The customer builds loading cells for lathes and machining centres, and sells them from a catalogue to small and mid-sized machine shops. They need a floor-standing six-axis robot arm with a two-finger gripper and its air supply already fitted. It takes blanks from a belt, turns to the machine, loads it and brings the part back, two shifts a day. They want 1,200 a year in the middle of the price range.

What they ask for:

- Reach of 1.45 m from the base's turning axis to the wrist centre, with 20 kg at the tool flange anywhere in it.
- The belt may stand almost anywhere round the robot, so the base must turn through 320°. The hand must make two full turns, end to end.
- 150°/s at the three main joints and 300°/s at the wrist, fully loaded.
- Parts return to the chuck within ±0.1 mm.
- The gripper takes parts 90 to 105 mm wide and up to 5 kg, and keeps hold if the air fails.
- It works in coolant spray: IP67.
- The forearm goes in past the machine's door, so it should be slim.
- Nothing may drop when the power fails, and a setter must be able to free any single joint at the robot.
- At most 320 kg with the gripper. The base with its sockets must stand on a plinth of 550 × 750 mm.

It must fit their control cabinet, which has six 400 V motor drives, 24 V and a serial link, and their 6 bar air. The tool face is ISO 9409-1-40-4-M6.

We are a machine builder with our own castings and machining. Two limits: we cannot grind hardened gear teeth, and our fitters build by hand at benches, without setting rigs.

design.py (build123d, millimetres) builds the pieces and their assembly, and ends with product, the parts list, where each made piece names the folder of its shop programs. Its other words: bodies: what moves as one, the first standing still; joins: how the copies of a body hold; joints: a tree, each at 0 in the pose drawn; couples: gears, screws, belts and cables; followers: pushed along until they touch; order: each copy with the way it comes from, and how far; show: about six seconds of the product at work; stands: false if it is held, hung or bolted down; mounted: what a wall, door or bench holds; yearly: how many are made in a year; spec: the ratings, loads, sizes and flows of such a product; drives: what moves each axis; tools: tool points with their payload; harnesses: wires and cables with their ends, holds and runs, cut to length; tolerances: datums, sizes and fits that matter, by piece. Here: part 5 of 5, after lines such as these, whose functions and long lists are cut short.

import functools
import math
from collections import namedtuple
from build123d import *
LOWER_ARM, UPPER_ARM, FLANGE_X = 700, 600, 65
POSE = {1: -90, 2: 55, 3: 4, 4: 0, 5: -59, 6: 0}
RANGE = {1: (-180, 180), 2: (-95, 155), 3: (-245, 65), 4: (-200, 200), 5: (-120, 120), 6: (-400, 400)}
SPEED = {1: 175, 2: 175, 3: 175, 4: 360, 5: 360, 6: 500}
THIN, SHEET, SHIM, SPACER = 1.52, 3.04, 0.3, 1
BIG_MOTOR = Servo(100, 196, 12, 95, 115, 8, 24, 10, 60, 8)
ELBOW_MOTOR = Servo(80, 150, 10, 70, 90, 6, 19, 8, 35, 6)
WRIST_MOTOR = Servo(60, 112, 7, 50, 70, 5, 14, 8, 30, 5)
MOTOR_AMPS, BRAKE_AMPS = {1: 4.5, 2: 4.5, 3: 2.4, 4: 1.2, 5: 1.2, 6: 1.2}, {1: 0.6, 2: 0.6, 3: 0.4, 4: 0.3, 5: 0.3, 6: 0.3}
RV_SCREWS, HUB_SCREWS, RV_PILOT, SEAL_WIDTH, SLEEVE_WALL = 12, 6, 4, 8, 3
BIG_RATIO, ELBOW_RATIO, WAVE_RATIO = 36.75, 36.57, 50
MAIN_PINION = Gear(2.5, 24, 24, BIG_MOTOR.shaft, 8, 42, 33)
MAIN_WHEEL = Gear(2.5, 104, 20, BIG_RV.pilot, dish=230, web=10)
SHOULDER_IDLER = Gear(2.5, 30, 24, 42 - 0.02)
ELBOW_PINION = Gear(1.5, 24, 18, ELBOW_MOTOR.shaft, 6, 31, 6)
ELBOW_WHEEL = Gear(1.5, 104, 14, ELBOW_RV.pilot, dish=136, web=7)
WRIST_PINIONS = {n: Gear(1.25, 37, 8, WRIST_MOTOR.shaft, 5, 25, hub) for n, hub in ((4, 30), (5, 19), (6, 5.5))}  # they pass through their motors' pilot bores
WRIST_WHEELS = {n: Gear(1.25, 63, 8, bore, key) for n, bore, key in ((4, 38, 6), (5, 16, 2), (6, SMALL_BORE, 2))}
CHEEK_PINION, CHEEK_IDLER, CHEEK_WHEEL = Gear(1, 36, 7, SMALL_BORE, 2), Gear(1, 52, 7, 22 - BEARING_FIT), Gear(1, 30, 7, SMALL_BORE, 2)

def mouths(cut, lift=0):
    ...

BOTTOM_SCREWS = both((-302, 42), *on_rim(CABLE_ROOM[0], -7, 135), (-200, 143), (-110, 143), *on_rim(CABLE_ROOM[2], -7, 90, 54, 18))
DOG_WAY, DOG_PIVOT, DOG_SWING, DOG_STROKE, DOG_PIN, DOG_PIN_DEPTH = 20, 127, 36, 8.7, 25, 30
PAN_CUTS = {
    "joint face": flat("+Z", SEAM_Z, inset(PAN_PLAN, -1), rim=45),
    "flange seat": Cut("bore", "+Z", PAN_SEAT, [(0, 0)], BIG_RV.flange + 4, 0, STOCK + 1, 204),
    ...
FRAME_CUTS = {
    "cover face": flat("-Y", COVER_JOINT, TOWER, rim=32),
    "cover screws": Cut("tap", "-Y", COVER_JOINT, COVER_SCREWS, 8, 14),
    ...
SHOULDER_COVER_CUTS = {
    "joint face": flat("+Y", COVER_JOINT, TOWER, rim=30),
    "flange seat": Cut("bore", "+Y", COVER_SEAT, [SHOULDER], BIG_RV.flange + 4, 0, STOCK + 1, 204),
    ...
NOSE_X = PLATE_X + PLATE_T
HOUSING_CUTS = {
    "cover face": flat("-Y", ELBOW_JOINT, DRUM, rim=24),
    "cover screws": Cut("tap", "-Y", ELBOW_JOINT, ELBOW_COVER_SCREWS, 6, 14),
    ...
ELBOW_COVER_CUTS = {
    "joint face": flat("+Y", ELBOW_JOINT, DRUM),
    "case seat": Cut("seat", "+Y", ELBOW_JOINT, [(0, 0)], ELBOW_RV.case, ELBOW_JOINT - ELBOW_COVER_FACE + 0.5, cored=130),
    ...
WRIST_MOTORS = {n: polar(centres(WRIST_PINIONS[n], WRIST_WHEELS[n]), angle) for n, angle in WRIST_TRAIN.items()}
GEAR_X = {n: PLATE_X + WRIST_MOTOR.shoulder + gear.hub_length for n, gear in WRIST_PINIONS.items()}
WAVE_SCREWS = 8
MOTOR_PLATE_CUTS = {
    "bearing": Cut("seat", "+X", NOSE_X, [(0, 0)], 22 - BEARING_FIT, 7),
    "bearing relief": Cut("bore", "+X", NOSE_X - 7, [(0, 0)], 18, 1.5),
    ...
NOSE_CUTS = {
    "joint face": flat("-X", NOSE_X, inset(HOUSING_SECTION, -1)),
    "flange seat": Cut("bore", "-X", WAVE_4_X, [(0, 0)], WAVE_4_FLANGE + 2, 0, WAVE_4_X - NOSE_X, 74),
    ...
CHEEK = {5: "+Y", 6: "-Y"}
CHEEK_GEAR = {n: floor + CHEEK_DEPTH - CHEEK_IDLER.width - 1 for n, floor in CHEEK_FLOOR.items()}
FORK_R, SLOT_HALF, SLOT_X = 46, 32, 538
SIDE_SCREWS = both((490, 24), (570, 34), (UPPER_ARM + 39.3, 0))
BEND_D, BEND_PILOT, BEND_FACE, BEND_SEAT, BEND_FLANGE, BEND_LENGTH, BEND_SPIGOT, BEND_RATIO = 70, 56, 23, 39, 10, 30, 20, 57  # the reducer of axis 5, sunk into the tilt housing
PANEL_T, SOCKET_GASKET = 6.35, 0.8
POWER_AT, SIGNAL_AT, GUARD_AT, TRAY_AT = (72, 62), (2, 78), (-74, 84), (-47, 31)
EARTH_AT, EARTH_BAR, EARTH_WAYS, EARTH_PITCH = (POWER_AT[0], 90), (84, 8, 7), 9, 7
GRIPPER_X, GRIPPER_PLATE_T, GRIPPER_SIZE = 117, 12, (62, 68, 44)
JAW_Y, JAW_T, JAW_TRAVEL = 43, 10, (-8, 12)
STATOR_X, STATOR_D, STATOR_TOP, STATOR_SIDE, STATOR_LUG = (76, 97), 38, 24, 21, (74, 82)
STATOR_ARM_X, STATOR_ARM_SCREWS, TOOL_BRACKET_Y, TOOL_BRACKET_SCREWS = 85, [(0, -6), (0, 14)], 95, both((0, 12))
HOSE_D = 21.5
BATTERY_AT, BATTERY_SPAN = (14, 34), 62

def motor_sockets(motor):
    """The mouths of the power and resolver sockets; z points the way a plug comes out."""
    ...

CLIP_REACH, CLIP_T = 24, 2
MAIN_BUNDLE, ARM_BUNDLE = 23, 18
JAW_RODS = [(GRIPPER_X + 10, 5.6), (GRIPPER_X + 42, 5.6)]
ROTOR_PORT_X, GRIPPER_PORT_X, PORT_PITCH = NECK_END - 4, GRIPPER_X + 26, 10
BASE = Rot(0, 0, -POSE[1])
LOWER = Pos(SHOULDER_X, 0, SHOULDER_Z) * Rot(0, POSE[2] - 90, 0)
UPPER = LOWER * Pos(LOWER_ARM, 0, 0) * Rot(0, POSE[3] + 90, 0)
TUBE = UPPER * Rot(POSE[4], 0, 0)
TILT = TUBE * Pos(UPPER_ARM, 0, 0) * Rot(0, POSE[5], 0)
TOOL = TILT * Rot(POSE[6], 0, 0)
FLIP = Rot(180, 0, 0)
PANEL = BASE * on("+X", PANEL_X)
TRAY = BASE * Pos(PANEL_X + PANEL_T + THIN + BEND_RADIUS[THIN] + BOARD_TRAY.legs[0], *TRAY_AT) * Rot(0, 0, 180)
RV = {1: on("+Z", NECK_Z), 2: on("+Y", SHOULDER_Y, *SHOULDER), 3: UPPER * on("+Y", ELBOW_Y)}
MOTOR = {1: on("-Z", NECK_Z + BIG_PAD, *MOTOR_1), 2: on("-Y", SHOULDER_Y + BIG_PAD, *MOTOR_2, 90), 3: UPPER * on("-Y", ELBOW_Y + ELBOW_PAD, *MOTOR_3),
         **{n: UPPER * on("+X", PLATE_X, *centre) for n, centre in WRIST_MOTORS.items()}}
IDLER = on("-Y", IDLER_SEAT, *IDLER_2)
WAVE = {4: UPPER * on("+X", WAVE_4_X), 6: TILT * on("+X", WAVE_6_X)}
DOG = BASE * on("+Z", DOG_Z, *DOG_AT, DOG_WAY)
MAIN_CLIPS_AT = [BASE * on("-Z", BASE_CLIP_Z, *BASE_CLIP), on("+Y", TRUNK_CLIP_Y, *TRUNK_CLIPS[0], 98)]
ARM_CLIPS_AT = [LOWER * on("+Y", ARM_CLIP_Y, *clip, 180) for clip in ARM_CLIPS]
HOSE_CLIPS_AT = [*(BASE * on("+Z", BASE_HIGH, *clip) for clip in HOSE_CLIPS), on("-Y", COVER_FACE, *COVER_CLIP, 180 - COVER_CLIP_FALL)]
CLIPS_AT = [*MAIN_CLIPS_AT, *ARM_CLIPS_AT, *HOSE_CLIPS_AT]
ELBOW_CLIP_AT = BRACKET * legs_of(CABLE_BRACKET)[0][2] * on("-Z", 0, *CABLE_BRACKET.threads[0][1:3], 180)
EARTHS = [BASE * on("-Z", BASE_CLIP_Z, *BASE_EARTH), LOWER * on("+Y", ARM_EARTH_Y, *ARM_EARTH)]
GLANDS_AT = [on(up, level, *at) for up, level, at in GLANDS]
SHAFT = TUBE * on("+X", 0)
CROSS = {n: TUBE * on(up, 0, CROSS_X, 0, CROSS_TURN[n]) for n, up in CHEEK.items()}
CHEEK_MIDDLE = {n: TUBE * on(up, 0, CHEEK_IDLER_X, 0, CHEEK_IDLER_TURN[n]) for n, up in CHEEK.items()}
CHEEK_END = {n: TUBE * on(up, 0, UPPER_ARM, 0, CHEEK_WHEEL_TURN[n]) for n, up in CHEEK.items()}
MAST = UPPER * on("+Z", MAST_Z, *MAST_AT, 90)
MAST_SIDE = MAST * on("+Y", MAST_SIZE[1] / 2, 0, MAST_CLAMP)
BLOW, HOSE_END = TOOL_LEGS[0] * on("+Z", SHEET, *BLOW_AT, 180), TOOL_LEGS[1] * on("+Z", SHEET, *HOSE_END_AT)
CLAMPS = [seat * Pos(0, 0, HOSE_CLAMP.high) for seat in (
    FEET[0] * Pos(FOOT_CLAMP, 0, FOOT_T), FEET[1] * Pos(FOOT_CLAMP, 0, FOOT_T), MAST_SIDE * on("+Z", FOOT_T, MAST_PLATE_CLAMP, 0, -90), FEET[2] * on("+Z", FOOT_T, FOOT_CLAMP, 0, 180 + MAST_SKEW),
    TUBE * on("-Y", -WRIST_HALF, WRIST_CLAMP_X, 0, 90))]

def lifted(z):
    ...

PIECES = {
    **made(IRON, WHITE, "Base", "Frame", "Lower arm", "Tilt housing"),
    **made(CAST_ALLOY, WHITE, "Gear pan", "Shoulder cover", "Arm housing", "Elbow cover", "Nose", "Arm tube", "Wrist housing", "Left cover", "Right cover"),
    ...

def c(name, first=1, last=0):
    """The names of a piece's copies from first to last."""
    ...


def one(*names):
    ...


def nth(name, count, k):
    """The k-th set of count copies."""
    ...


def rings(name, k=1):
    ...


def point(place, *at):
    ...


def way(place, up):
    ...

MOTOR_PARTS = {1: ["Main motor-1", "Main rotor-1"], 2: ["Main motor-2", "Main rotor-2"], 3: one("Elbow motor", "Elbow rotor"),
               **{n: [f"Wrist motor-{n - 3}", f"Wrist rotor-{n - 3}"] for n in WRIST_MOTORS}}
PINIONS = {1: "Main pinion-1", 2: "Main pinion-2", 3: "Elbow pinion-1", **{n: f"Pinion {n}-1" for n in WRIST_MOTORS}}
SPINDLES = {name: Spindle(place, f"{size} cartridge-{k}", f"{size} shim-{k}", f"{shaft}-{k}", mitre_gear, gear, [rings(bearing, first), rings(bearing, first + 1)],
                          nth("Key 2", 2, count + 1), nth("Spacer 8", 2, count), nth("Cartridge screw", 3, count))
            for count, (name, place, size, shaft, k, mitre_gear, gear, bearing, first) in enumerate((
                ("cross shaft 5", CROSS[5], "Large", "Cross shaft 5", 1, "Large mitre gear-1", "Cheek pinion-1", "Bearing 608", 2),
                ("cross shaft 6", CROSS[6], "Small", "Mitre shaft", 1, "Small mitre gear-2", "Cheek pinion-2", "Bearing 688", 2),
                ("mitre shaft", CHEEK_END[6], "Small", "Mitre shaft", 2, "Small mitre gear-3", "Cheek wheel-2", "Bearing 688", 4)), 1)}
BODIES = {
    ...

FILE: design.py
    **{f"jaw {k}": [*c("Gripper jaw", k), *c("Finger", k), *c("Finger pad", k), *nth("Finger screw", 4, k), *nth("Pad screw", 4, k)] for k in (1, 2)},
    **{f"wheel {n}": [*c("Main reducer input", n), *c("Main wheel", n), *nth("Main wheel screw", HUB_SCREWS, n)] for n in (1, 2)},
    "idler 2": ["Shoulder idler-1", *c("Idler bearing outer", 1, 2)],
    "wheel 3": [*one("Elbow reducer input", "Elbow wheel"), *c("Elbow wheel screw", 1, HUB_SCREWS)],
    "wheel 4": one("Roll wave generator", "Wheel 4", "Shaft bearing outer"),
    "wheel 5": [*one("Shaft 5", "Wheel 5", "Circlip 16", "Shaft bearing inner", "Front bearing inner", "Spacer 20", "Hollow mitre gear", "Mitre set screw", "Bearing 688 outer", "Inner seal", "Bore circlip"),
                "Key 2-9"],
    "wheel 6": [*one("Shaft 6", "Wheel 6", "Circlip 8", "Small mitre gear", "Long spacer", "Bearing 608 inner", "Bearing 688 inner"), *c("Key 2", 1, 2)],
    **{name: [s.shaft, s.mitre, s.gear, *s.keys, *s.spacers, *(inner for inner, _ in s.bearings)] for name, s in SPINDLES.items()},
    **{f"idler {n}": [f"Cheek idler-{n - 4}", f"Bearing 608 outer-{n - 1}"] for n in CHEEK},
    "input 5": one("Bend reducer input", "Cheek wheel"),
    "generator 6": ["Turn wave generator-1", "Small mitre gear-4"],
    **{f"rotor {n}": [MOTOR_PARTS[n][1], PINIONS[n]] for n in MOTOR_PARTS},
}
# Gears go hot on motors and reducers, on the bench, so that no force passes through their bearings. The tray's standoffs are self-clinching.
# Wheels 5 and 6 are pressed on hot, with an anvil under their shafts' front ends: the fit carries five times the peak torque, and the key only backs it up.
PRESSED = {
    "Frame-1": [*c("Main sleeve seal", 1, 2), "Idler pin-1", *c("Cover dowel", 3, 4)], "Gear pan-1": c("Cover dowel", 1, 2),
    "Base-1": ["Stop pin-1"], "Roll reducer output-1": ["Wrist dowel-2"],
    "Main reducer carrier-1": ["Main sleeve-1", "Carrier dowel-1"], "Main reducer carrier-2": ["Main sleeve-2", "Carrier dowel-2"], "Elbow reducer carrier-1": ["Elbow sleeve-1", "Carrier dowel-3"],
    "Shoulder idler-1": c("Idler bearing outer", 1, 2), "Lower arm-1": [*c("Hub cap", 1, 2), *c("Carrier dowel", 2, 3)], "Arm housing-1": ["Elbow sleeve seal-1", *c("Cover dowel", 5, 6)],
    "Board tray-1": c("Standoff", 1, 4), **{MOTOR_PARTS[n][1]: [PINIONS[n]] for n in PINIONS},
    "Nose-1": [*one("Tube bearing outer", "Tube seal"), *c("Nose dowel", 1, 2)], "Motor plate-1": ["Bearing 608 outer-1"], "Arm tube-1": one("Seal track", "Shaft seal", "Wrist dowel"),
    "Roll wave generator-1": one("Wheel 4", "Shaft bearing outer"), "Shaft carrier-1": ["Front bearing outer-1", "Shaft seal-2"],
    "Shaft 5-1": one("Front bearing inner", "Hollow mitre gear", "Wheel 5", "Inner seal"), "Shaft 6-1": one("Small mitre gear", "Wheel 6"),
    **{s.shaft: [s.mitre, s.gear, *(inner for inner, _ in s.bearings)] for s in SPINDLES.values()}, **{s.cartridge: [outer for _, outer in s.bearings] for s in SPINDLES.values()},
    "Wrist housing-1": c("Cheek pin", 1, 2), **{f"Cheek {host}-{k}": [f"Bearing 608 {race}-{k + 3}"] for k in (1, 2) for host, race in (("pin", "inner"), ("idler", "outer"))},
    "Bend reducer input-1": ["Cheek wheel-1"], "Tilt housing-1": one("Tilt bearing outer", "Tilt seal", "Small dowel"),
    "Turn wave generator-1": ["Small mitre gear-4"], "Tool flange-1": ["Small dowel-2", "Tool dowel-1"], "Tool adapter-1": ["Small dowel-3"], "Gripper plate-1": ["Small dowel-4"],
}
JOINS = [[copy, host, "press"] for host, copies in PRESSED.items() for copy in copies] + [[copy, "Brake board-1", "solder"] for copy in c("Brake button", 1, 6)]
LINERS = {"Main liner-1": "Main sleeve-1", "Main liner-2": "Main sleeve-2", "Elbow liner-1": "Elbow sleeve-1"}
JOINS += [[copy, host, "snap"] for copy, host in LINERS.items()]
JOINS.append(["Tube bearing inner-1", "Arm tube-1", "glue"])  # retaining compound keeps the ring from creeping on its sliding seat


# ---------------------------------------------------------------- motion
def hinge(name, carrier, place, up="+Z", moves=None, **more):
    return {"name": name, "type": "hinge", "on": carrier, "moves": moves or name, "at": point(place, 0, 0, 0), "axis": way(place, up), **more}


def couple(follows, drive, ratio, follower, driver, **more):
    return {"follows": follows, "drive": drive, "ratio": round(ratio, 6), "between": [follower, driver], **more}


LINKS = ["base", "frame", "lower arm", "arm housing", "tube", "tilt housing", "flange"]
AXES = {1: (RV[1], "+Z"), 2: (RV[2], "+Z"), 3: (RV[3], "+Z"), 4: (WAVE[4], "+Z"), 5: (TILT, "+Y"), 6: (WAVE[6], "+Z")}
JOINTS = [
    *(hinge(f"axis {n}", LINKS[n - 1], *AXES[n], LINKS[n], range=[limit - POSE[n] for limit in RANGE[n]]) for n in AXES),
    *({"name": f"jaw {k}", "type": "slide", "on": "flange", "moves": f"jaw {k}", "at": point(side, JAW_RODS[0][0], JAW_Y, JAW_RODS[0][1]), "axis": way(side, "+Y"), "range": JAW_TRAVEL}
      for k, side in ((1, TOOL), (2, TOOL * FLIP))),
    *(hinge(f"rotor {n}", "frame" if n < 3 else "arm housing", MOTOR[n]) for n in MOTOR),
    hinge("wheel 1", "frame", RV[1]), hinge("wheel 2", "frame", RV[2]), hinge("idler 2", "frame", IDLER), hinge("wheel 3", "arm housing", RV[3]),
    hinge("wheel 4", "arm housing", WAVE[4]), hinge("wheel 5", "arm housing", SHAFT * lifted(GEAR_X[4])), hinge("wheel 6", "arm housing", SHAFT * lifted(NOSE_X)),
    *(hinge(name, "tube", s.place * lifted(SLOT_HALF)) for name, s in SPINDLES.items()), *(hinge(f"idler {n}", "tube", CHEEK_MIDDLE[n] * lifted(CHEEK_GEAR[n])) for n in CHEEK),
    hinge("input 5", "tube", CHEEK_END[5] * lifted(BEND_SEAT)), hinge("generator 6", "tilt housing", WAVE[6]),
    hinge("stop dog", "base", DOG, range=[-DOG_SWING, DOG_SWING], lifts_off=True),  # it lies on its upright pin, under the gear pan
]
# The wrist is differential: motor 5 also turns with axis 4, and motor 6 with axes 4 and 5. Each couple names its main driver only
COUPLES = [
    couple("wheel 1", "axis 1", BIG_RATIO, "Main reducer input-1", "Main reducer carrier-1", unit=True),
    couple("rotor 1", "wheel 1", MAIN_WHEEL.teeth / MAIN_PINION.teeth, PINIONS[1], "Main wheel-1"),
    couple("wheel 2", "axis 2", -BIG_RATIO, "Main reducer input-2", "Main reducer carrier-2", unit=True),
    couple("idler 2", "wheel 2", MAIN_WHEEL.teeth / SHOULDER_IDLER.teeth, "Shoulder idler-1", "Main wheel-2"),
    couple("rotor 2", "idler 2", -SHOULDER_IDLER.teeth / MAIN_PINION.teeth, PINIONS[2], "Shoulder idler-1"),
    couple("wheel 3", "axis 3", ELBOW_RATIO, "Elbow reducer input-1", "Elbow reducer carrier-1", unit=True),
    couple("rotor 3", "wheel 3", ELBOW_WHEEL.teeth / ELBOW_PINION.teeth, PINIONS[3], "Elbow wheel-1"),
    couple("wheel 4", "axis 4", -WAVE_RATIO, "Roll wave generator-1", "Roll reducer output-1", unit=True),
    couple("input 5", "axis 5", -BEND_RATIO, "Bend reducer input-1", "Bend reducer output-1", unit=True),
    couple("idler 5", "input 5", -CHEEK_WHEEL.teeth / CHEEK_IDLER.teeth, "Cheek idler-1", "Cheek wheel-1"),
    couple("cross shaft 5", "idler 5", -CHEEK_IDLER.teeth / CHEEK_PINION.teeth, "Cheek pinion-1", "Cheek idler-1"),
    couple("wheel 5", "cross shaft 5", 1, "Hollow mitre gear-1", "Large mitre gear-1"),
    couple("generator 6", "axis 6", -WAVE_RATIO, "Turn wave generator-1", "Turn reducer output-1", unit=True),
    couple("mitre shaft", "generator 6", -1, "Small mitre gear-3", "Small mitre gear-4"),
    couple("idler 6", "mitre shaft", -CHEEK_WHEEL.teeth / CHEEK_IDLER.teeth, "Cheek idler-2", "Cheek wheel-2"),
    couple("cross shaft 6", "idler 6", -CHEEK_IDLER.teeth / CHEEK_PINION.teeth, "Cheek pinion-2", "Cheek idler-2"),
    couple("wheel 6", "cross shaft 6", 1, "Small mitre gear-1", "Small mitre gear-2"),
    *(couple(f"rotor {n}", f"wheel {n}", -WRIST_WHEELS[n].teeth / WRIST_PINIONS[n].teeth, PINIONS[n], f"Wheel {n}-1") for n in WRIST_MOTORS),
    couple("jaw 2", "jaw 1", 1, "Gripper jaw-2", "Gripper jaw-1", unit=True),
]
FOLLOWERS = [{"joint": "stop dog", "between": one("Stop dog", "Gear pan"), "pushed": True}]
# N m at the joint: motor torque x ratio x 0.8 (0.7 in the wrist), or the reducer's own rating where that is lower.
TORQUE = {1: (810, 2400), 2: (810, 2400), 3: (265, 660), 4: (51, 127), 5: (50, 100), 6: (21, 44)}
# Motor 6 turns with axis 4 as well as with axis 5
DRIVES = [{"joint": f"axis {n}", "by": MOTOR_PARTS[n], "rated": rated, "peak": peak, "speed": SPEED[n], "brake": True, **({"with": f"axis {n - 1}"} if n > 4 else {})}
          for n, (rated, peak) in TORQUE.items()] + [{"joint": "jaw 1", "by": one("Gripper body", "Gripper jaw"), "rated": 235, "peak": 335, "speed": 100}]


# ---------------------------------------------------------------- order of assembly
def put(copies, place=None, up="+Z", travel=80):
    copies = [copies] if isinstance(copies, str) else copies
    return {"put": copies} if place is None else {"put": copies, "from": way(place, up), "travel": travel}


def group(name, *steps):
    return {"group": name, "steps": list(steps)}


def gearcase(n, size, k, cover):
    """A cycloidal reducer with its sleeve and wheel, bolted into its cover."""
    return [group(f"reducer {n}", put([f"{size} reducer {part}-{k}" for part in ("case", "carrier", "input")]), put(f"{size} sleeve-{k}", RV[n], "+Z", 160),
                  put([f"Carrier dowel-{n}", f"{size} reducer O-ring-{k}"], RV[n], "-Z", 40)),
            group(f"gearcase {n}", put(cover), put(f"@reducer {n}", RV[n], "+Z", 120), put(nth(f"{size} case screw", RV_SCREWS, k), RV[n]),
                  put(f"{size} wheel-{k}", RV[n]), put(nth(f"{size} wheel screw", HUB_SCREWS, k), RV[n]))]


def motor_unit(n, o_ring_copy):
    return group(f"motor {n}", put(MOTOR_PARTS[n]), put(o_ring_copy, MOTOR[n]), put(PINIONS[n], MOTOR[n]))


def spindle_unit(name):
    s = SPINDLES[name]
    return group(name, put(s.cartridge), put(s.bearings[0], s.place, "-Z"), put(s.shaft, s.place), put(s.bearings[1], s.place), put(s.spacers[0], s.place, "-Z"), put(s.spacers[1], s.place),
                 put(s.keys, s.place, "+X"), put(s.mitre, s.place, "-Z"), put(s.gear, s.place))


def spindle_in(name):
    s = SPINDLES[name]
    return [put(copies, s.place) for copies in (s.shim, f"@{name}", s.screws)]


def clips_on(*numbers):
    clips = c("Main clip", 1, 2) + c("Arm clip", 1, 2) + c("Hose clip", 1, 4)
    return [put(copy, CLIPS_AT[k - 1]) for k in numbers for copy in (clips[k - 1], f"Clip screw-{k}")]


HOLDERS = [(place, nth("Clamp half", 2, k), nth("Clamp screw", 2, k) if k < len(CLAMPS) else c("Wrist clamp screw", 1, 2)) for k, place in enumerate(CLAMPS, 1)]

# Socket screws are class 12.9. Screws go in with anaerobic thread locker, which also seals the holes that break through; those of plastic covers and earth lugs go in dry.
# The machined joints of the gearcases and the wrist, the tube's foot, the carrier shim, the seal track's seat and the head seats of the nose's two long screws are closed with anaerobic sealant.
# The seats of the earth bar, the earth lugs and the board tray are bare metal.
# The gearcases of axes 1 to 3 hold gear oil ISO VG 150; the nose, the wrist housing and the tilt housing hold semi-fluid reducer grease NLGI 00.
WORLD = Location()
ORDER = [
    *gearcase(1, "Main", 1, "Gear pan-1"), *gearcase(2, "Main", 2, "Shoulder cover-1"), *gearcase(3, "Elbow", 1, "Elbow cover-1"),
    motor_unit(1, "Main motor O-ring-1"), motor_unit(2, "Main motor O-ring-2"), motor_unit(3, "Elbow motor O-ring-1"), *(motor_unit(n, f"Wrist motor O-ring-{n - 3}") for n in WRIST_MOTORS),
    group("idler", put("Shoulder idler-1"), put(rings("Idler bearing"), IDLER), put(rings("Idler bearing", 2), IDLER)),
    group("frame", put("Frame-1"), put("Main sleeve seal-1", RV[1], "-Z"), put("Main sleeve seal-2", RV[2], "-Z"), put("Idler pin-1", IDLER), put("@idler", IDLER),
          put("Idler washer-1", IDLER), put("Idler screw-1", IDLER), put(c("Cover dowel", 1, 2), WORLD, "-Z"), put(c("Cover dowel", 3, 4), WORLD, "-Y"),
          put("@gearcase 1", WORLD, "-Z", 160), put(c("Pan screw", 1, 12), WORLD, "-Z", 100), put("@gearcase 2", WORLD, "-Y", 200), put(c("Shoulder cover screw", 1, 12), WORLD, "-Y"),
          *(step for n in (1, 2) for step in (put(f"@motor {n}", MOTOR[n], "-Z", 100), put(nth("Main motor screw", 4, n), MOTOR[n], "-Z", 220))),
          put(["Oil plug-1", "Oil plug-3"], WORLD, "-Z"), put("Oil plug-2", WORLD), put(c("Oil plug", 4, 5), WORLD, "-Y"),
          put("Cable gland-1", WORLD, "-X", 25), put("Cable gland-2", WORLD, "+X")),
    group("tube", put("Arm tube-1"), put("Wrist dowel-1", TUBE, "+X"), put(one("Seal track", "Shaft seal"), TUBE, "-X", 90)),
    *(group(f"tube screw {k}", put(f"Tube screw-{k}"), put(f"Tube washer-{k}", TUBE, "-X")) for k in range(1, WAVE_SCREWS + 1)),
    group("shafts", put("Shaft carrier-1"), put("Shaft seal-2", SHAFT, "-Z"), put(rings("Front bearing"), SHAFT), put("Bearing retainer-1", SHAFT), put(c("Retainer screw", 1, 4), SHAFT),
          put("Shaft 5-1", SHAFT, "-Z"), put("Inner seal-1", SHAFT), put(rings("Bearing 688"), SHAFT), put("Bore circlip-1", SHAFT), put("Shaft 6-1", SHAFT, "-Z", 370),
          put(one("Long spacer", "Spacer 20"), SHAFT), put(c("Key 2", 1, 2), SHAFT, "+X"), put("Hollow mitre gear-1", SHAFT), put("Mitre set screw-1", SHAFT, "+X"), put("Small mitre gear-1", SHAFT)),
    group("motor plate", put("Motor plate-1"), put(rings("Bearing 608"), UPPER, "+X")),
    group("reducer 4", put(one("Roll reducer case", "Roll reducer output", "Roll wave generator")), put("Wrist dowel-2", UPPER, "+X"),
          put("Wheel 4-1", UPPER, "-X"), put(rings("Shaft bearing"), UPPER, "-X")),
    group("reducer 5", put(one("Bend reducer case", "Bend reducer output", "Bend reducer input")), put("Cheek wheel-1", TUBE, "+Y")),
    group("reducer 6", put(one("Turn reducer case", "Turn reducer output", "Turn wave generator")), put("Small mitre gear-4", TILT, "-X")),
    group("tool flange", put("Tool flange-1"), put("Small dowel-2", TOOL, "-X"), put("Tool dowel-1", TOOL, "+X")),
    *map(spindle_unit, SPINDLES), *(group(f"idler {n}", put(f"Cheek idler-{n - 4}"), put(rings("Bearing 608", n - 1), CROSS[n])) for n in CHEEK),
    group("tilt housing", put("Tilt housing-1"), put(rings("Tilt bearing"), TILT, "-Y"), put("Tilt seal-1", TILT, "-Y"), put("Oil plug-10", TILT, "-Z")),
    group("wrist", put("Wrist housing-1"), *(put(f"Cheek pin-{n - 4}", CROSS[n]) for n in CHEEK), *spindle_in("cross shaft 5"), *spindle_in("cross shaft 6"),
          put("@tilt housing", TUBE, "+X", 100), *spindle_in("mitre shaft"), put("Small dowel-1", TUBE, "+Y"), put("@reducer 5", TUBE, "+Y"),
          put([*c("Bend case screw", 1, 12), *c("Bend output screw", 1, 7)], TUBE, "+Y"),
          *(put(copies, CROSS[n]) for n, cover in zip(CHEEK, one("Left cover", "Right cover")) for copies in (f"@idler {n}", cover, nth("Side cover screw", len(SIDE_SCREWS), n - 4))),
          put("Oil plug-9", TUBE, "-Z")),
    group("upper arm", put("Nose-1"), put(rings("Tube bearing"), UPPER, "+X"), put("Tube seal-1", UPPER, "+X"), put("@reducer 4", UPPER, "-X", 120),
          put([*c("Roll case screw", 1, 8), *c("Nose dowel", 1, 2)], UPPER, "-X"), put("@tube", UPPER, "+X", 100), put([f"@tube screw {k}" for k in range(1, WAVE_SCREWS + 1)], UPPER, "+X", 260),
          put("Carrier shim-1", UPPER, "+X"), put("@shafts", UPPER, "+X", 350), put(c("Shaft carrier screw", 1, 4), UPPER, "+X"),
          {"put": ["Key 2-9"], "path": [[4 * v for v in way(SHAFT, "+X")], [60 * v for v in way(UPPER, "-X")]]},
          *(put(copy, UPPER, "-X") for copy in (*one("Wheel 5", "Circlip 16", "Wheel 6", "Circlip 8"), "@motor plate", c("Motor plate screw", 1, 4), *(f"@motor {n}" for n in WRIST_MOTORS))),
          put(c("Wrist motor screw", 1, 12), UPPER, "-X", 130), put("@wrist", UPPER, "+X"), put([*c("Wrist screw", 1, 4), "Oil plug-8"], UPPER, "+X", 200),
          put("@reducer 6", TILT, "+X"), put(c("Turn case screw", 1, 7), TILT, "+X"), put("@tool flange", TILT, "+X"), put(c("Flange screw", 1, 3), TILT, "+X")),
    group("housing", put("Arm housing-1"), put(["Elbow sleeve seal-1", *c("Cover dowel", 5, 6)], UPPER, "-Y"), put("@upper arm", UPPER, "+X", 140), put(c("Nose screw", 1, 2), UPPER, "+X"),
          {"put": c("Nose tie screw", 1, 2), "path": [[92 * v for v in way(UPPER, "-X")], [60 * v for v in way(UPPER, "-Y")]]},
          put("@gearcase 3", UPPER, "-Y", 100), put([*c("Elbow cover screw", 1, 10), *c("Oil plug", 6, 7)], UPPER, "-Y"),
          put("@motor 3", UPPER, "+Y", 180), put([*c("Elbow motor screw", 1, 4), "Cable bracket-1"], UPPER, "+Y", 170), put(c("Cable bracket screw", 1, 2), UPPER, "+Y", 170)),
    group("brake board", put("Brake board-1"), put(c("Brake button", 1, 6), PANEL, "-Z")),
    group("panel", put("Connector plate-1"), put(c("Board post", 1, 4), PANEL), put("Board tray-1", PANEL), put([*c("Tray screw", 1, 3), "Earth bar-1"], PANEL),
          put(c("Earth washer", 1, 2), PANEL), put(c("Earth screw", 1, 2), PANEL), put(c("Standoff", 1, 4), TRAY, "-Z"),
          put(one("Measuring board", "Battery"), TRAY), put([*c("Board screw", 5, 8), *c("Battery screw", 1, 2)], TRAY), put(c("Battery nut", 1, 2), TRAY, "-Z"),
          put("@brake board", PANEL), put(c("Board screw", 1, 4), PANEL),
          put(one("Power socket gasket", "Signal socket gasket", "Button seal"), PANEL, "-Z"),
          put(one("Power socket", "Signal socket", "Button guard"), PANEL, "-Z"), put([*c("Socket screw", 1, 8), *c("Guard screw", 1, 4)], PANEL, "-Z")),
    group("lower arm", put("Lower arm-1"), put(one("Shoulder damper", "Elbow damper"), WORLD, "+Y"), put(c("Damper screw", 1, 4), WORLD, "+Y")),
    *(group(f"cap {k}", put(f"Hub cap-{k}"), put(f"Cap O-ring-{k}", WORLD, "+Y")) for k in (1, 2)),
    group("gripper plate", put("Gripper plate-1"), put("Small dowel-4", TOOL, "-X")),
    put("Base-1"), put("Stop pin-1", WORLD), put(["Stop dog-1", *c("Stop buffer", 1, 2)], WORLD), put(c("Buffer screw", 1, 2), WORLD), *clips_on(5, 6, 7),
    put("@frame", WORLD), put(c("Neck screw", 1, 12), WORLD, "-Z", 190),
    put("@lower arm", WORLD, "-Y"), put(c("Shoulder screw", 1, 12), WORLD, "-Y", 110),
    put("@housing", WORLD, "+Y"), put(c("Elbow screw", 1, 12), WORLD, "-Y", 120),
    *(put(copy, RV[n], "-Z", 320) for n, copy in enumerate(LINERS, 1)),
    *(put(f"Bonding {part}-{k}", place) for k, place in enumerate(EARTHS, 1) for part in ("washer", "screw")),
    *clips_on(1, 2, 3, 4, 8),
    put("Elbow clip-1", ELBOW_CLIP_AT), put("Elbow clip screw-1", ELBOW_CLIP_AT),
    put("Panel gasket-1", PANEL, "-Z"), put("@panel", PANEL, "-Z", 140), put(c("Panel screw", 1, 6), PANEL, "-Z"),
    put("Bottom gasket-1", WORLD, "-Z"), put("Bottom plate-1", WORLD, "-Z"), put(c("Bottom screw", 1, len(BOTTOM_SCREWS)), WORLD, "-Z"),
    put([*one("Frame gasket", "Arm gasket"), *c("Lid gasket", 1, 2)], WORLD, "+Y"), put([*one("Frame cover", "Arm cover"), *c("Arm lid", 1, 2)], WORLD, "+Y"),
    put(c("Cover bush", 1, 20), WORLD, "+Y"), put([*c("Frame cover screw", 1, 12), *c("Arm cover screw", 1, 8), *c("Lid screw", 1, 8)], WORLD, "+Y"),
    put(["@cap 1", "@cap 2", *c("Arm plug", 1, 2)], WORLD, "-Y"),
    *(put(copies, TOOL, "+X") for copies in ("Tool adapter-1", [*c("Tool screw", 1, 4), "Small dowel-3", "Torque sleeve-1"],
                                             one("Feed-through rotor", "Feed-through stator"), "Torque screw-1", "@gripper plate", c("Gripper plate screw", 1, 2),
                                             ["Gripper body-1", *c("Gripper jaw", 1, 2)], c("Gripper screw", 1, 4))),
    *(step for k, side in ((1, TOOL), (2, TOOL * FLIP)) for step in (
        group(f"finger {k}", put(f"Finger-{k}"), put(f"Finger pad-{k}", side, "-Y"), put(nth("Pad screw", 4, k), side, "-Y")), put(f"@finger {k}", side, "+Y"), put(nth("Finger screw", 4, k), side, "+Y"))),
    *(put(copies, TILT) for copies in ("Stator arm-1", c("Stator arm screw", 1, 2), "Tool bracket-1", c("Tool bracket screw", 1, 2))),
    put("Hose fitting-1", HOSE_END, "+Z", 40), put("Fitting nut-1", HOSE_END, "-Z", 40), put(one("Blow valve", "Blow hose", "Blow nozzle"), TILT), put("Bracket nut-1", TILT, "-Z"),
    put(c("Clamp foot", 1, 2), LOWER), put(c("Foot screw", 1, 4), LOWER), put("Mast-1", MAST), put("Mast head-1", MAST), put(c("Mast screw", 1, 2), MAST, "+Z", 170),
    put("Mast plate-1", MAST_SIDE), put(c("Foot screw", 5, 6), MAST_SIDE),
    *(put(pair[half], place) for half in (0, 1) for place, pair, _ in HOLDERS), *(put(screws, place) for place, _, screws in HOLDERS), put("Top screw-1", UPPER),
]

SHOW = [
    {"move": {"jaw 1": 12, "axis 2": 7, "axis 3": -3, "axis 5": -4}, "seconds": 1},
    {"move": {"jaw 1": -8}, "seconds": 0.4},
    {"move": {"axis 2": -50, "axis 3": 5, "axis 5": 45}, "seconds": 1.2},
    {"move": {"axis 1": 90, "axis 4": 60, "axis 5": 10, "axis 6": -90}, "seconds": 1.3},
    {"move": {"axis 2": -15, "axis 3": -20, "axis 4": 0, "axis 5": 35}, "seconds": 0.9},
    {"move": {"jaw 1": 12}, "seconds": 0.4},
    {"move": {"jaw 1": 0, **{f"axis {n}": 0 for n in AXES}}, "seconds": 1.6},
]

# ---------------------------------------------------------------- wiring
# The drivers, the contactors and the stop button are in the controller's cabinet. The rails that come from it:
#   400 V three-phase from six drivers, power socket 1-18 (4.5 A for motors 1 and 2, 2.4 A for 3, 1.2 A for 4 to 6; three times that at peak);
#   earth on the socket's leading contact, to the earth bar, and from there to the base, the lower arm and each motor; frame and arm housing are bonded by the motors' bare flanges;
#   24 V, 2.5 A for the brakes, fused there at 3.15 A: socket 21 steady for the buttons, 22 from the brake contactor, 23 and 24 return; brake board J2 to each motor;
#     the board clamps each coil at 33 V, so the contactor has no freewheel diode behind it;
#     with the cabinet dead, the battery box plugs in instead of its cable, and feeds 21 and 23 alone;
#   24 V, 0.2 A and RS-422 on the signal socket, to the measuring board, which feeds and reads the resolvers on J2 and J3; 3.6 V from the battery on J4;
#   6 bar air to open, close and blow, and 24 V for the jaw sensors, from the cell's valves, in the hose outside.
def hold(place, *at, up="+X", **how):
    return {"at": point(place, *at), "along": way(place, up), **how}


def clipped(copy, place, d):
    return hold(place, 0, CLIP_REACH, CLIP_T + d / 2, by=copy, after=copy)


def end(copy, by, place, at=(0, 0, 0), out="+Z", row="+X", **more):
    return {"on": copy, "by": by, "at": point(place, *at), "out": way(place, out), "row": way(place, row), **more}


def via(place, *points):
    return [point(place, *at) for at in points]


def motor_ends(n):
    motor = BIG_MOTOR if n < 3 else ELBOW_MOTOR if n == 3 else WRIST_MOTOR
    plugs = ("M17 6", "M12 8") if motor == BIG_MOTOR else ("Mini-Fit 2x3", "Micro-Fit 2x4")
    return {f"{kind}{n}": end(MOTOR_PARTS[n][0], plug, MOTOR[n] * socket, row="+Y" if n == 2 else "+X", fitted_in_place=n < 3, keyed="branch length and axis number", **({"exit": [0.5 * (n == 1 and kind == "m"), 0, 0.87]} if n < 3 else {}))
            for kind, plug, socket in zip("mr", plugs, motor_sockets(motor))}


def motor_cores(n):
    """Net, source, size, colour and amps for each pin of a motor's plug."""
    size = "1 mm2" if n < 3 else "0.5 mm2"
    return [*((f"{phase}{n}", f"power.{3 * n + k - 3}", size, colour, MOTOR_AMPS[n]) for k, phase, colour in ((1, "U", "brown"), (2, "V", "black"), (3, "W", "grey"))),
            ("PE", f"bar.{n}", size, "green-yellow", 0), (f"BRAKE{n}", f"brakes.{n}", "0.5 mm2", "red", BRAKE_AMPS[n]), ("GND", f"brakes.{n + 6}", "0.5 mm2", "blue", BRAKE_AMPS[n])]


def motor_wires(n):
    """The brake wires lie beside the phases, and are insulated like them."""
    return [[net, source, f"{'jacket' if n < 3 else 'm'}{n}.{k}", f"{size} {colour} flex 600 V", amps] for k, (net, source, size, colour, amps) in enumerate(motor_cores(n), 1)]


def motor_cable(n):
    """Outside the frame the wires of motors 1 and 2 go on in a jacket, on which gland and plug seal."""
    return {"kind": "4x1+2x0.5 PUR robot cable 600 V", "d": 7.5, "from": f"jacket{n}", "to": f"m{n}",
            "cores": [[net, str(k), str(k), f"{colour} {size}", amps] for k, (net, _, size, colour, amps) in enumerate(motor_cores(n), 1)]}


def resolver_cores(n):
    """Net and colour of the three pairs, and of the screen's drain wire."""
    return [("EXC+", "white"), ("EXC-", "brown"), (f"X{n}", "green"), ("MID", "yellow"), (f"Y{n}", "grey"), ("MID", "pink"), ("CHASSIS", "screen")]


def resolver_cable(n):
    board, before = ("low", n - 1) if n < 3 else ("high", n - 3)
    cores = resolver_cores(n)
    return {"kind": "6x0.08 screened twisted-pair torsion robot cable", "d": 4, "from": board, "to": f"r{n}",
            "cores": [[net, str(before * len(cores) + k), str(k), colour, 0.03] for k, (net, colour) in enumerate(cores, 1)]}


def earth_ways(first, last):
    return end("Earth bar-1", "ferrule", PANEL, (EARTH_AT[0] + EARTH_PITCH * (first + last - EARTH_WAYS - 1) / 2, EARTH_AT[1], PANEL_T + EARTH_BAR[2]), pitch=EARTH_PITCH)


def braided(*stations):
    return {"via": list(stations), "cover": "braid"}


# Through axes 1 to 3 the wires lie loose and greased in plastic liners, so that they twist over their whole free length. The clips are closed round them with each axis in the middle of its range.
# On axis 3, 290 mm of that length lie along the axis: 540 degrees a metre each way, if they take it all. Wires and resolver cables are torsion types, rated for 720, with spiral screens.
ROBOT_HARNESS = {
    "name": "Robot harness", "after": "Elbow liner-1",
    "ends": {"power": end("Connector plate-1", "heavy-duty 32", PANEL, (*POWER_AT, 14), drawn="Power socket-1", amps=10), "bar": earth_ways(1, EARTH_WAYS - 1),
             **{f"jacket{k}": hold(place, 0, 0, -24, up="+Z", by="strip", body="frame") for k, place in enumerate(GLANDS_AT, 1)},
             "brakes": {"board": "Brake board-1", "ref": "J2", "keyed": "upright, and beyond the reach of the resolver branch"},
             "low": {"board": "Measuring board-1", "ref": "J2", "keyed": "branch length"}, "high": {"board": "Measuring board-1", "ref": "J3"},
             **{f"earth{k}": end(f"Bonding screw-{k}", "ring M5", place, out="-X", row="+Z") for k, place in enumerate(EARTHS, 1)},
             **{name: plug for n in AXES for name, plug in motor_ends(n).items()}},
    "holds": {"base": clipped("Main clip-1", MAIN_CLIPS_AT[0], MAIN_BUNDLE), "trunk": clipped("Main clip-2", MAIN_CLIPS_AT[1], MAIN_BUNDLE),
              **{f"gland{k}": hold(place, 0, 0, 4, up="+Z", by=f"Cable gland-{k}") for k, place in enumerate(GLANDS_AT, 1)},
              **{f"arm{k}": clipped(f"Arm clip-{k}", place, ARM_BUNDLE) for k, place in enumerate(ARM_CLIPS_AT, 1)},
              "elbow": clipped("Elbow clip-1", ELBOW_CLIP_AT, ARM_BUNDLE)},
    # The loops in the base let the connector plate come out with its boards and the battery.
    "runs": [braided("power", 365, *via(BASE, (-270, 100, 70), (-215, 115, 80), (-190, 60, 90), (-200, -5, 90), (-175, -35, 70), (-135, -8, 56)), "base"),
             braided("bar", 300, *via(BASE, (-270, 66, 95), (-232, 40, 98), (-222, -15, 95), (-185, -52, 78), (-140, -14, 58)), "base"),
             braided("brakes", 345, *via(BASE, (-260, -95, 85), (-215, -120, 92), (-165, -118, 80), (-160, -70, 45), (-140, -10, 50)), "base"),
             ["low", 275, *via(BASE, (-190, -40, 40), (-150, -85, 25), (-135, -55, 20), (-150, -15, 35)), "base"], ["high", 270, *via(BASE, (-190, 15, 35), (-175, 75, 25), (-150, 55, 25), (-145, 12, 42)), "base"],
             ["base", 165, *via(BASE, (-145, 20, 58), (-142, 62, 58)), "earth1"], ["arm1", 195, "earth2"],
             ["base", 610, *via(BASE, (-35, 25, 40), (45, 35, 32), (60, -20, 45), (10, -12, 90), (0, 0, 150)), *via(WORLD, (0, 0, 240), (0, -4, 325), (10, 20, 375)), "trunk"],
             braided("trunk", 124, *via(WORLD, (16, 27, 455), (4, 27, 484)), "jacket1"), braided("trunk", 322, *via(WORLD, (15, 25, 490), (80, 22, 535), (150, 22, 525), (185, 27, 495)), "jacket2"),
             ["jacket1", 28, "gland1"], ["jacket2", 28, "gland2"],
             ["gland1", 225, *via(WORLD, (-88, 0, 492), (-72, -55, 480), (-66, -72, 440)), "m1"], ["gland1", 150, *via(WORLD, (-93, 0, 494), (-92, -45, 492)), "r1"],
             ["gland2", 215, *via(WORLD, (272, 50, 465), (240, 80, 425), (190, 93, 400)), "m2"], ["gland2", 250, *via(WORLD, (278, 55, 468), (250, 105, 430), (198, 132, 400)), "r2"],
             ["trunk", 685, *via(WORLD, (20, 45, 470), (85, 72, 490), (145, 35, 487), (150, -60, 487)), *via(LOWER, (0, -135, 0), (45, -186, 0), (150, -178, 0)), "arm1"],
             braided("arm1", 178, "arm2"),
             ["arm2", 575, *via(LOWER, (560, -170, 0), (660, -174, 0), (700, -125, 0)), *via(UPPER, (0, -30, 0)), "elbow"],
             *(["elbow", length, *via(UPPER, *way_there), f"{kind}{n}"] for n, lengths, *way_there in (
                 (3, (155, 230), (5, 156, 22), (8, 125, 42)), (6, (185, 180), (12, 156, 18), (28, 120, 36), (50, 85, 48)),
                 (4, (170, 170), (4, 160, -20), (25, 155, -38), (48, 140, -20)), (5, (180, 220), (12, 156, -18), (28, 120, -36), (50, 85, -48)))
               for kind, length in zip("mr", lengths))],
    "wires": [*(wire for n in AXES for wire in motor_wires(n)), *(["PE", f"bar.{len(AXES) + k}", f"earth{k}.1", f"{size} mm2 green-yellow flex"] for k, size in ((1, 2.5), (2, 1)))],
    "cables": [motor_cable(1), motor_cable(2), *map(resolver_cable, AXES)]}
AIR_LINE, SENSOR_LINE = {"kind": "PU hose 4x2.5", "d": 4}, {"kind": "4x0.14 robot cable", "d": 4, "amps": 0.1}
HARNESSES = [
    ROBOT_HARNESS,
    {"name": "Brake supply", "after": "Socket screw-1",
     "ends": {"socket": end("Power socket-1", "solder", PANEL, (POWER_AT[0] - 26, POWER_AT[1], 14), row="+Y", pitch=5), "board": {"board": "Brake board-1", "ref": "J1"}},
     "runs": [["socket", 165, *via(PANEL, (25, 66, 62), (-30, 66, 62)), "board"]],
     "wires": [[net, f"socket.{k}", f"board.{k}", f"0.75 mm2 {colour}", 2.5] for k, (net, colour) in enumerate((("+24V", "red"), ("LIFT", "orange"), ("GND", "blue"), ("GND", "blue")), 1)]},
    {"name": "Earth lead", "after": "Socket screw-1",
     "ends": {"socket": end("Power socket-1", "solder", PANEL, (POWER_AT[0] + 26, POWER_AT[1], 14), row="+Y"),
              "bar": earth_ways(EARTH_WAYS, EARTH_WAYS)},
     "runs": [["socket", 60, *via(PANEL, (99, 76, 38)), "bar"]], "wires": [["PE", "socket.1", "bar.1", "2.5 mm2 green-yellow"]]},
    {"name": "Signal lead", "after": "Socket screw-1",
     "ends": {"socket": end("Signal socket-1", "solder", PANEL, (*SIGNAL_AT, 12), pitch=2.5), "board": {"board": "Measuring board-1", "ref": "J1"}},
     "runs": [{"via": ["socket", 60, "board"], "cover": "twisted"}],
     "wires": [[net, f"socket.{k}", f"board.{k}", f"0.25 mm2 {colour}", 0.2] for k, (net, colour) in enumerate(
         (("+24V", "red"), ("GND", "blue"), ("TX+", "white"), ("TX-", "brown"), ("RX+", "green"), ("RX-", "yellow")), 1)]},
    {"name": "Battery lead", "after": "Battery screw-1",
     "ends": {"cell": end("Battery-1", "lead", TRAY, (BATTERY_AT[0], BATTERY_AT[1] + 15, THIN + 18), row="+Y", pitch=2.5), "board": {"board": "Measuring board-1", "ref": "J4"}},
     "runs": [["cell", 65, point(TRAY, 34, 49, 38), "board"]], "wires": [["BAT", "cell.1", "board.1", "0.25 mm2 red", 0.01], ["GND", "cell.2", "board.2", "0.25 mm2 black", 0.01]]},
    # One conduit comes up from the cell's valves behind the base, lies across it, and has a loop of its own for each of axes 1 to 5.
    {"name": "Gripper hose", "after": "Clamp half-9",
     "ends": {"cell": {"by": "open", "at": [197, -345, 0], "out": [0, 0, 1]}, "blow": end("Blow valve-1", "fitting", BLOW, (0, 0, -7), "-Z"),
              "air": end("Feed-through stator-1", "fitting", TILT, (STATOR_ARM_X, STATOR_SIDE, -3), "+Y", "+Z", pitch=PORT_PITCH),
              "sensors": end("Feed-through stator-1", "M8 4", TILT, (STATOR_ARM_X, STATOR_SIDE, 14), "+Y", "+Z", fitted_in_place=True)},
     "holds": {**{f"clip{k}": clipped(f"Hose clip-{k}", place, HOSE_D) for k, place in enumerate(HOSE_CLIPS_AT, 1)},
               **{f"clamp{k}": hold(place, 0, 0, 0, by=f"Clamp half-{2 * k}") for k, place in enumerate(CLAMPS, 1)}, "fitting": hold(HOSE_END, 0, 0, 14, up="+Z", by="Hose fitting-1")},
     "runs": [{"via": ["cell", 248, *via(WORLD, (196, -335, 80), (185, -280, 128)), "clip1", 331, "clip2", 138, *via(WORLD, (70, 175, 133), (62, 205, 133)), "clip3",
                       1140, *via(WORLD, (220, 230, 130), (380, 200, 90), (480, 40, 30), (450, -90, 45), (360, -140, 110), (280, -144, 170)), "clip4",
                       552, *via(WORLD, (120, -175, 305), (122, -235, 410), (134, -242, 500), (180, -200, 615)), "clamp1", 199, "clamp2",
                       1300, *via(LOWER, (476, -150, 92), (534, -110, 110), (550, 0, 140), (520, 170, 110), (500, 330, 0)), *via(UPPER, (110, 280, -60), (75, 130, 70)), "clamp3", 128, "clamp4",
                       850, *via(UPPER, (150, -90, 245), (210, -140, 100), (275, -150, 0), (360, -145, -75), (450, -125, -110), (525, -100, -75)), "clamp5",
                       530, *via(TILT, (21, -85, 94), (38, -55, 165), (22, 5, 197), (15, 65, 170), (55, 95, 110)), "fitting"], "cover": "conduit 16"},
              ["fitting", 148, *via(TILT, (145, 100, 20), (125, 90, -8), (90, 60, -4)), "air"], ["fitting", 125, *via(TILT, (143, 102, 22), (120, 104, 6), (92, 90, 12)), "sensors"],
              ["fitting", 148, *via(TILT, (142, 102, 20), (112, 98, -14), (72, 86, -10)), "blow"]],
     "cables": [*({**AIR_LINE, "from": "cell", "to": port} for port in ("air", "air", "blow")), {**SENSOR_LINE, "from": "cell", "to": "sensors"}]},
    *({"name": name, "after": "Clamp half-9",
       "ends": {"rotor": end("Feed-through rotor-1", first, TOOL, (ROTOR_PORT_X, y, GRIPPER_SIZE[2] / 2)), "gripper": end("Gripper body-1", last, TOOL, (GRIPPER_PORT_X, y, GRIPPER_SIZE[2] / 2))},
       "runs": [["rotor", 67, point(TOOL, (ROTOR_PORT_X + GRIPPER_PORT_X) / 2, y, 55), "gripper"]], "cables": [{**line, "from": "rotor", "to": "gripper"}]}
      for name, y, line, first, last in (("Opening line", PORT_PITCH, AIR_LINE, "fitting", "fitting"), ("Closing line", 0, AIR_LINE, "fitting", "fitting"),
                                         ("Sensor lead", -PORT_PITCH, SENSOR_LINE, "solder", "lead"))),
]


# ---------------------------------------------------------------- tolerances
def dowelled(*cuts):
    """The dowel holes of a piece: each pair is reamed in one set-up."""
    return {"general": "ISO 2768-mK", "features": [{"at": point(mouth, 0, 0, -cut.depth / 2), "size": "H7", "position": 0.04} for cut in cuts for mouth in mouths(cut)]}


TOLERANCES = {"Frame": dowelled(FRAME_CUTS["cover dowels"], FRAME_CUTS["pan dowels"]), "Gear pan": dowelled(PAN_CUTS["dowels"]), "Shoulder cover": dowelled(SHOULDER_COVER_CUTS["dowels"]),
              "Arm housing": dowelled(HOUSING_CUTS["cover dowels"], HOUSING_CUTS["nose dowels"]), "Elbow cover": dowelled(ELBOW_COVER_CUTS["dowels"]),
              "Motor plate": dowelled(MOTOR_PLATE_CUTS["dowels"]), "Nose": dowelled(NOSE_CUTS["dowels"])}

product = {
    "name": "Six-axis machine-tending robot, 1.45 m reach",
    "yearly": 1200,
    "pieces": PIECES, "bodies": BODIES, "joins": JOINS, "joints": JOINTS, "couples": COUPLES, "followers": FOLLOWERS,
    "drives": DRIVES, "harnesses": HARNESSES, "order": ORDER, "show": SHOW, "tolerances": TOLERANCES,
    "tools": [{"on": "Tool flange-1", "at": point(TOOL, FLANGE_X, 0, 0), "payload_kg": 20}],  # at the flange; this gripper holds parts of 6 kg
    "stands": False, "mounted": ["Base-1"],
    "spec": {"grams": 290000, "volts": 400, "ip": 67, "mates": [["Tool flange-1", "PCD 40"]]},
}
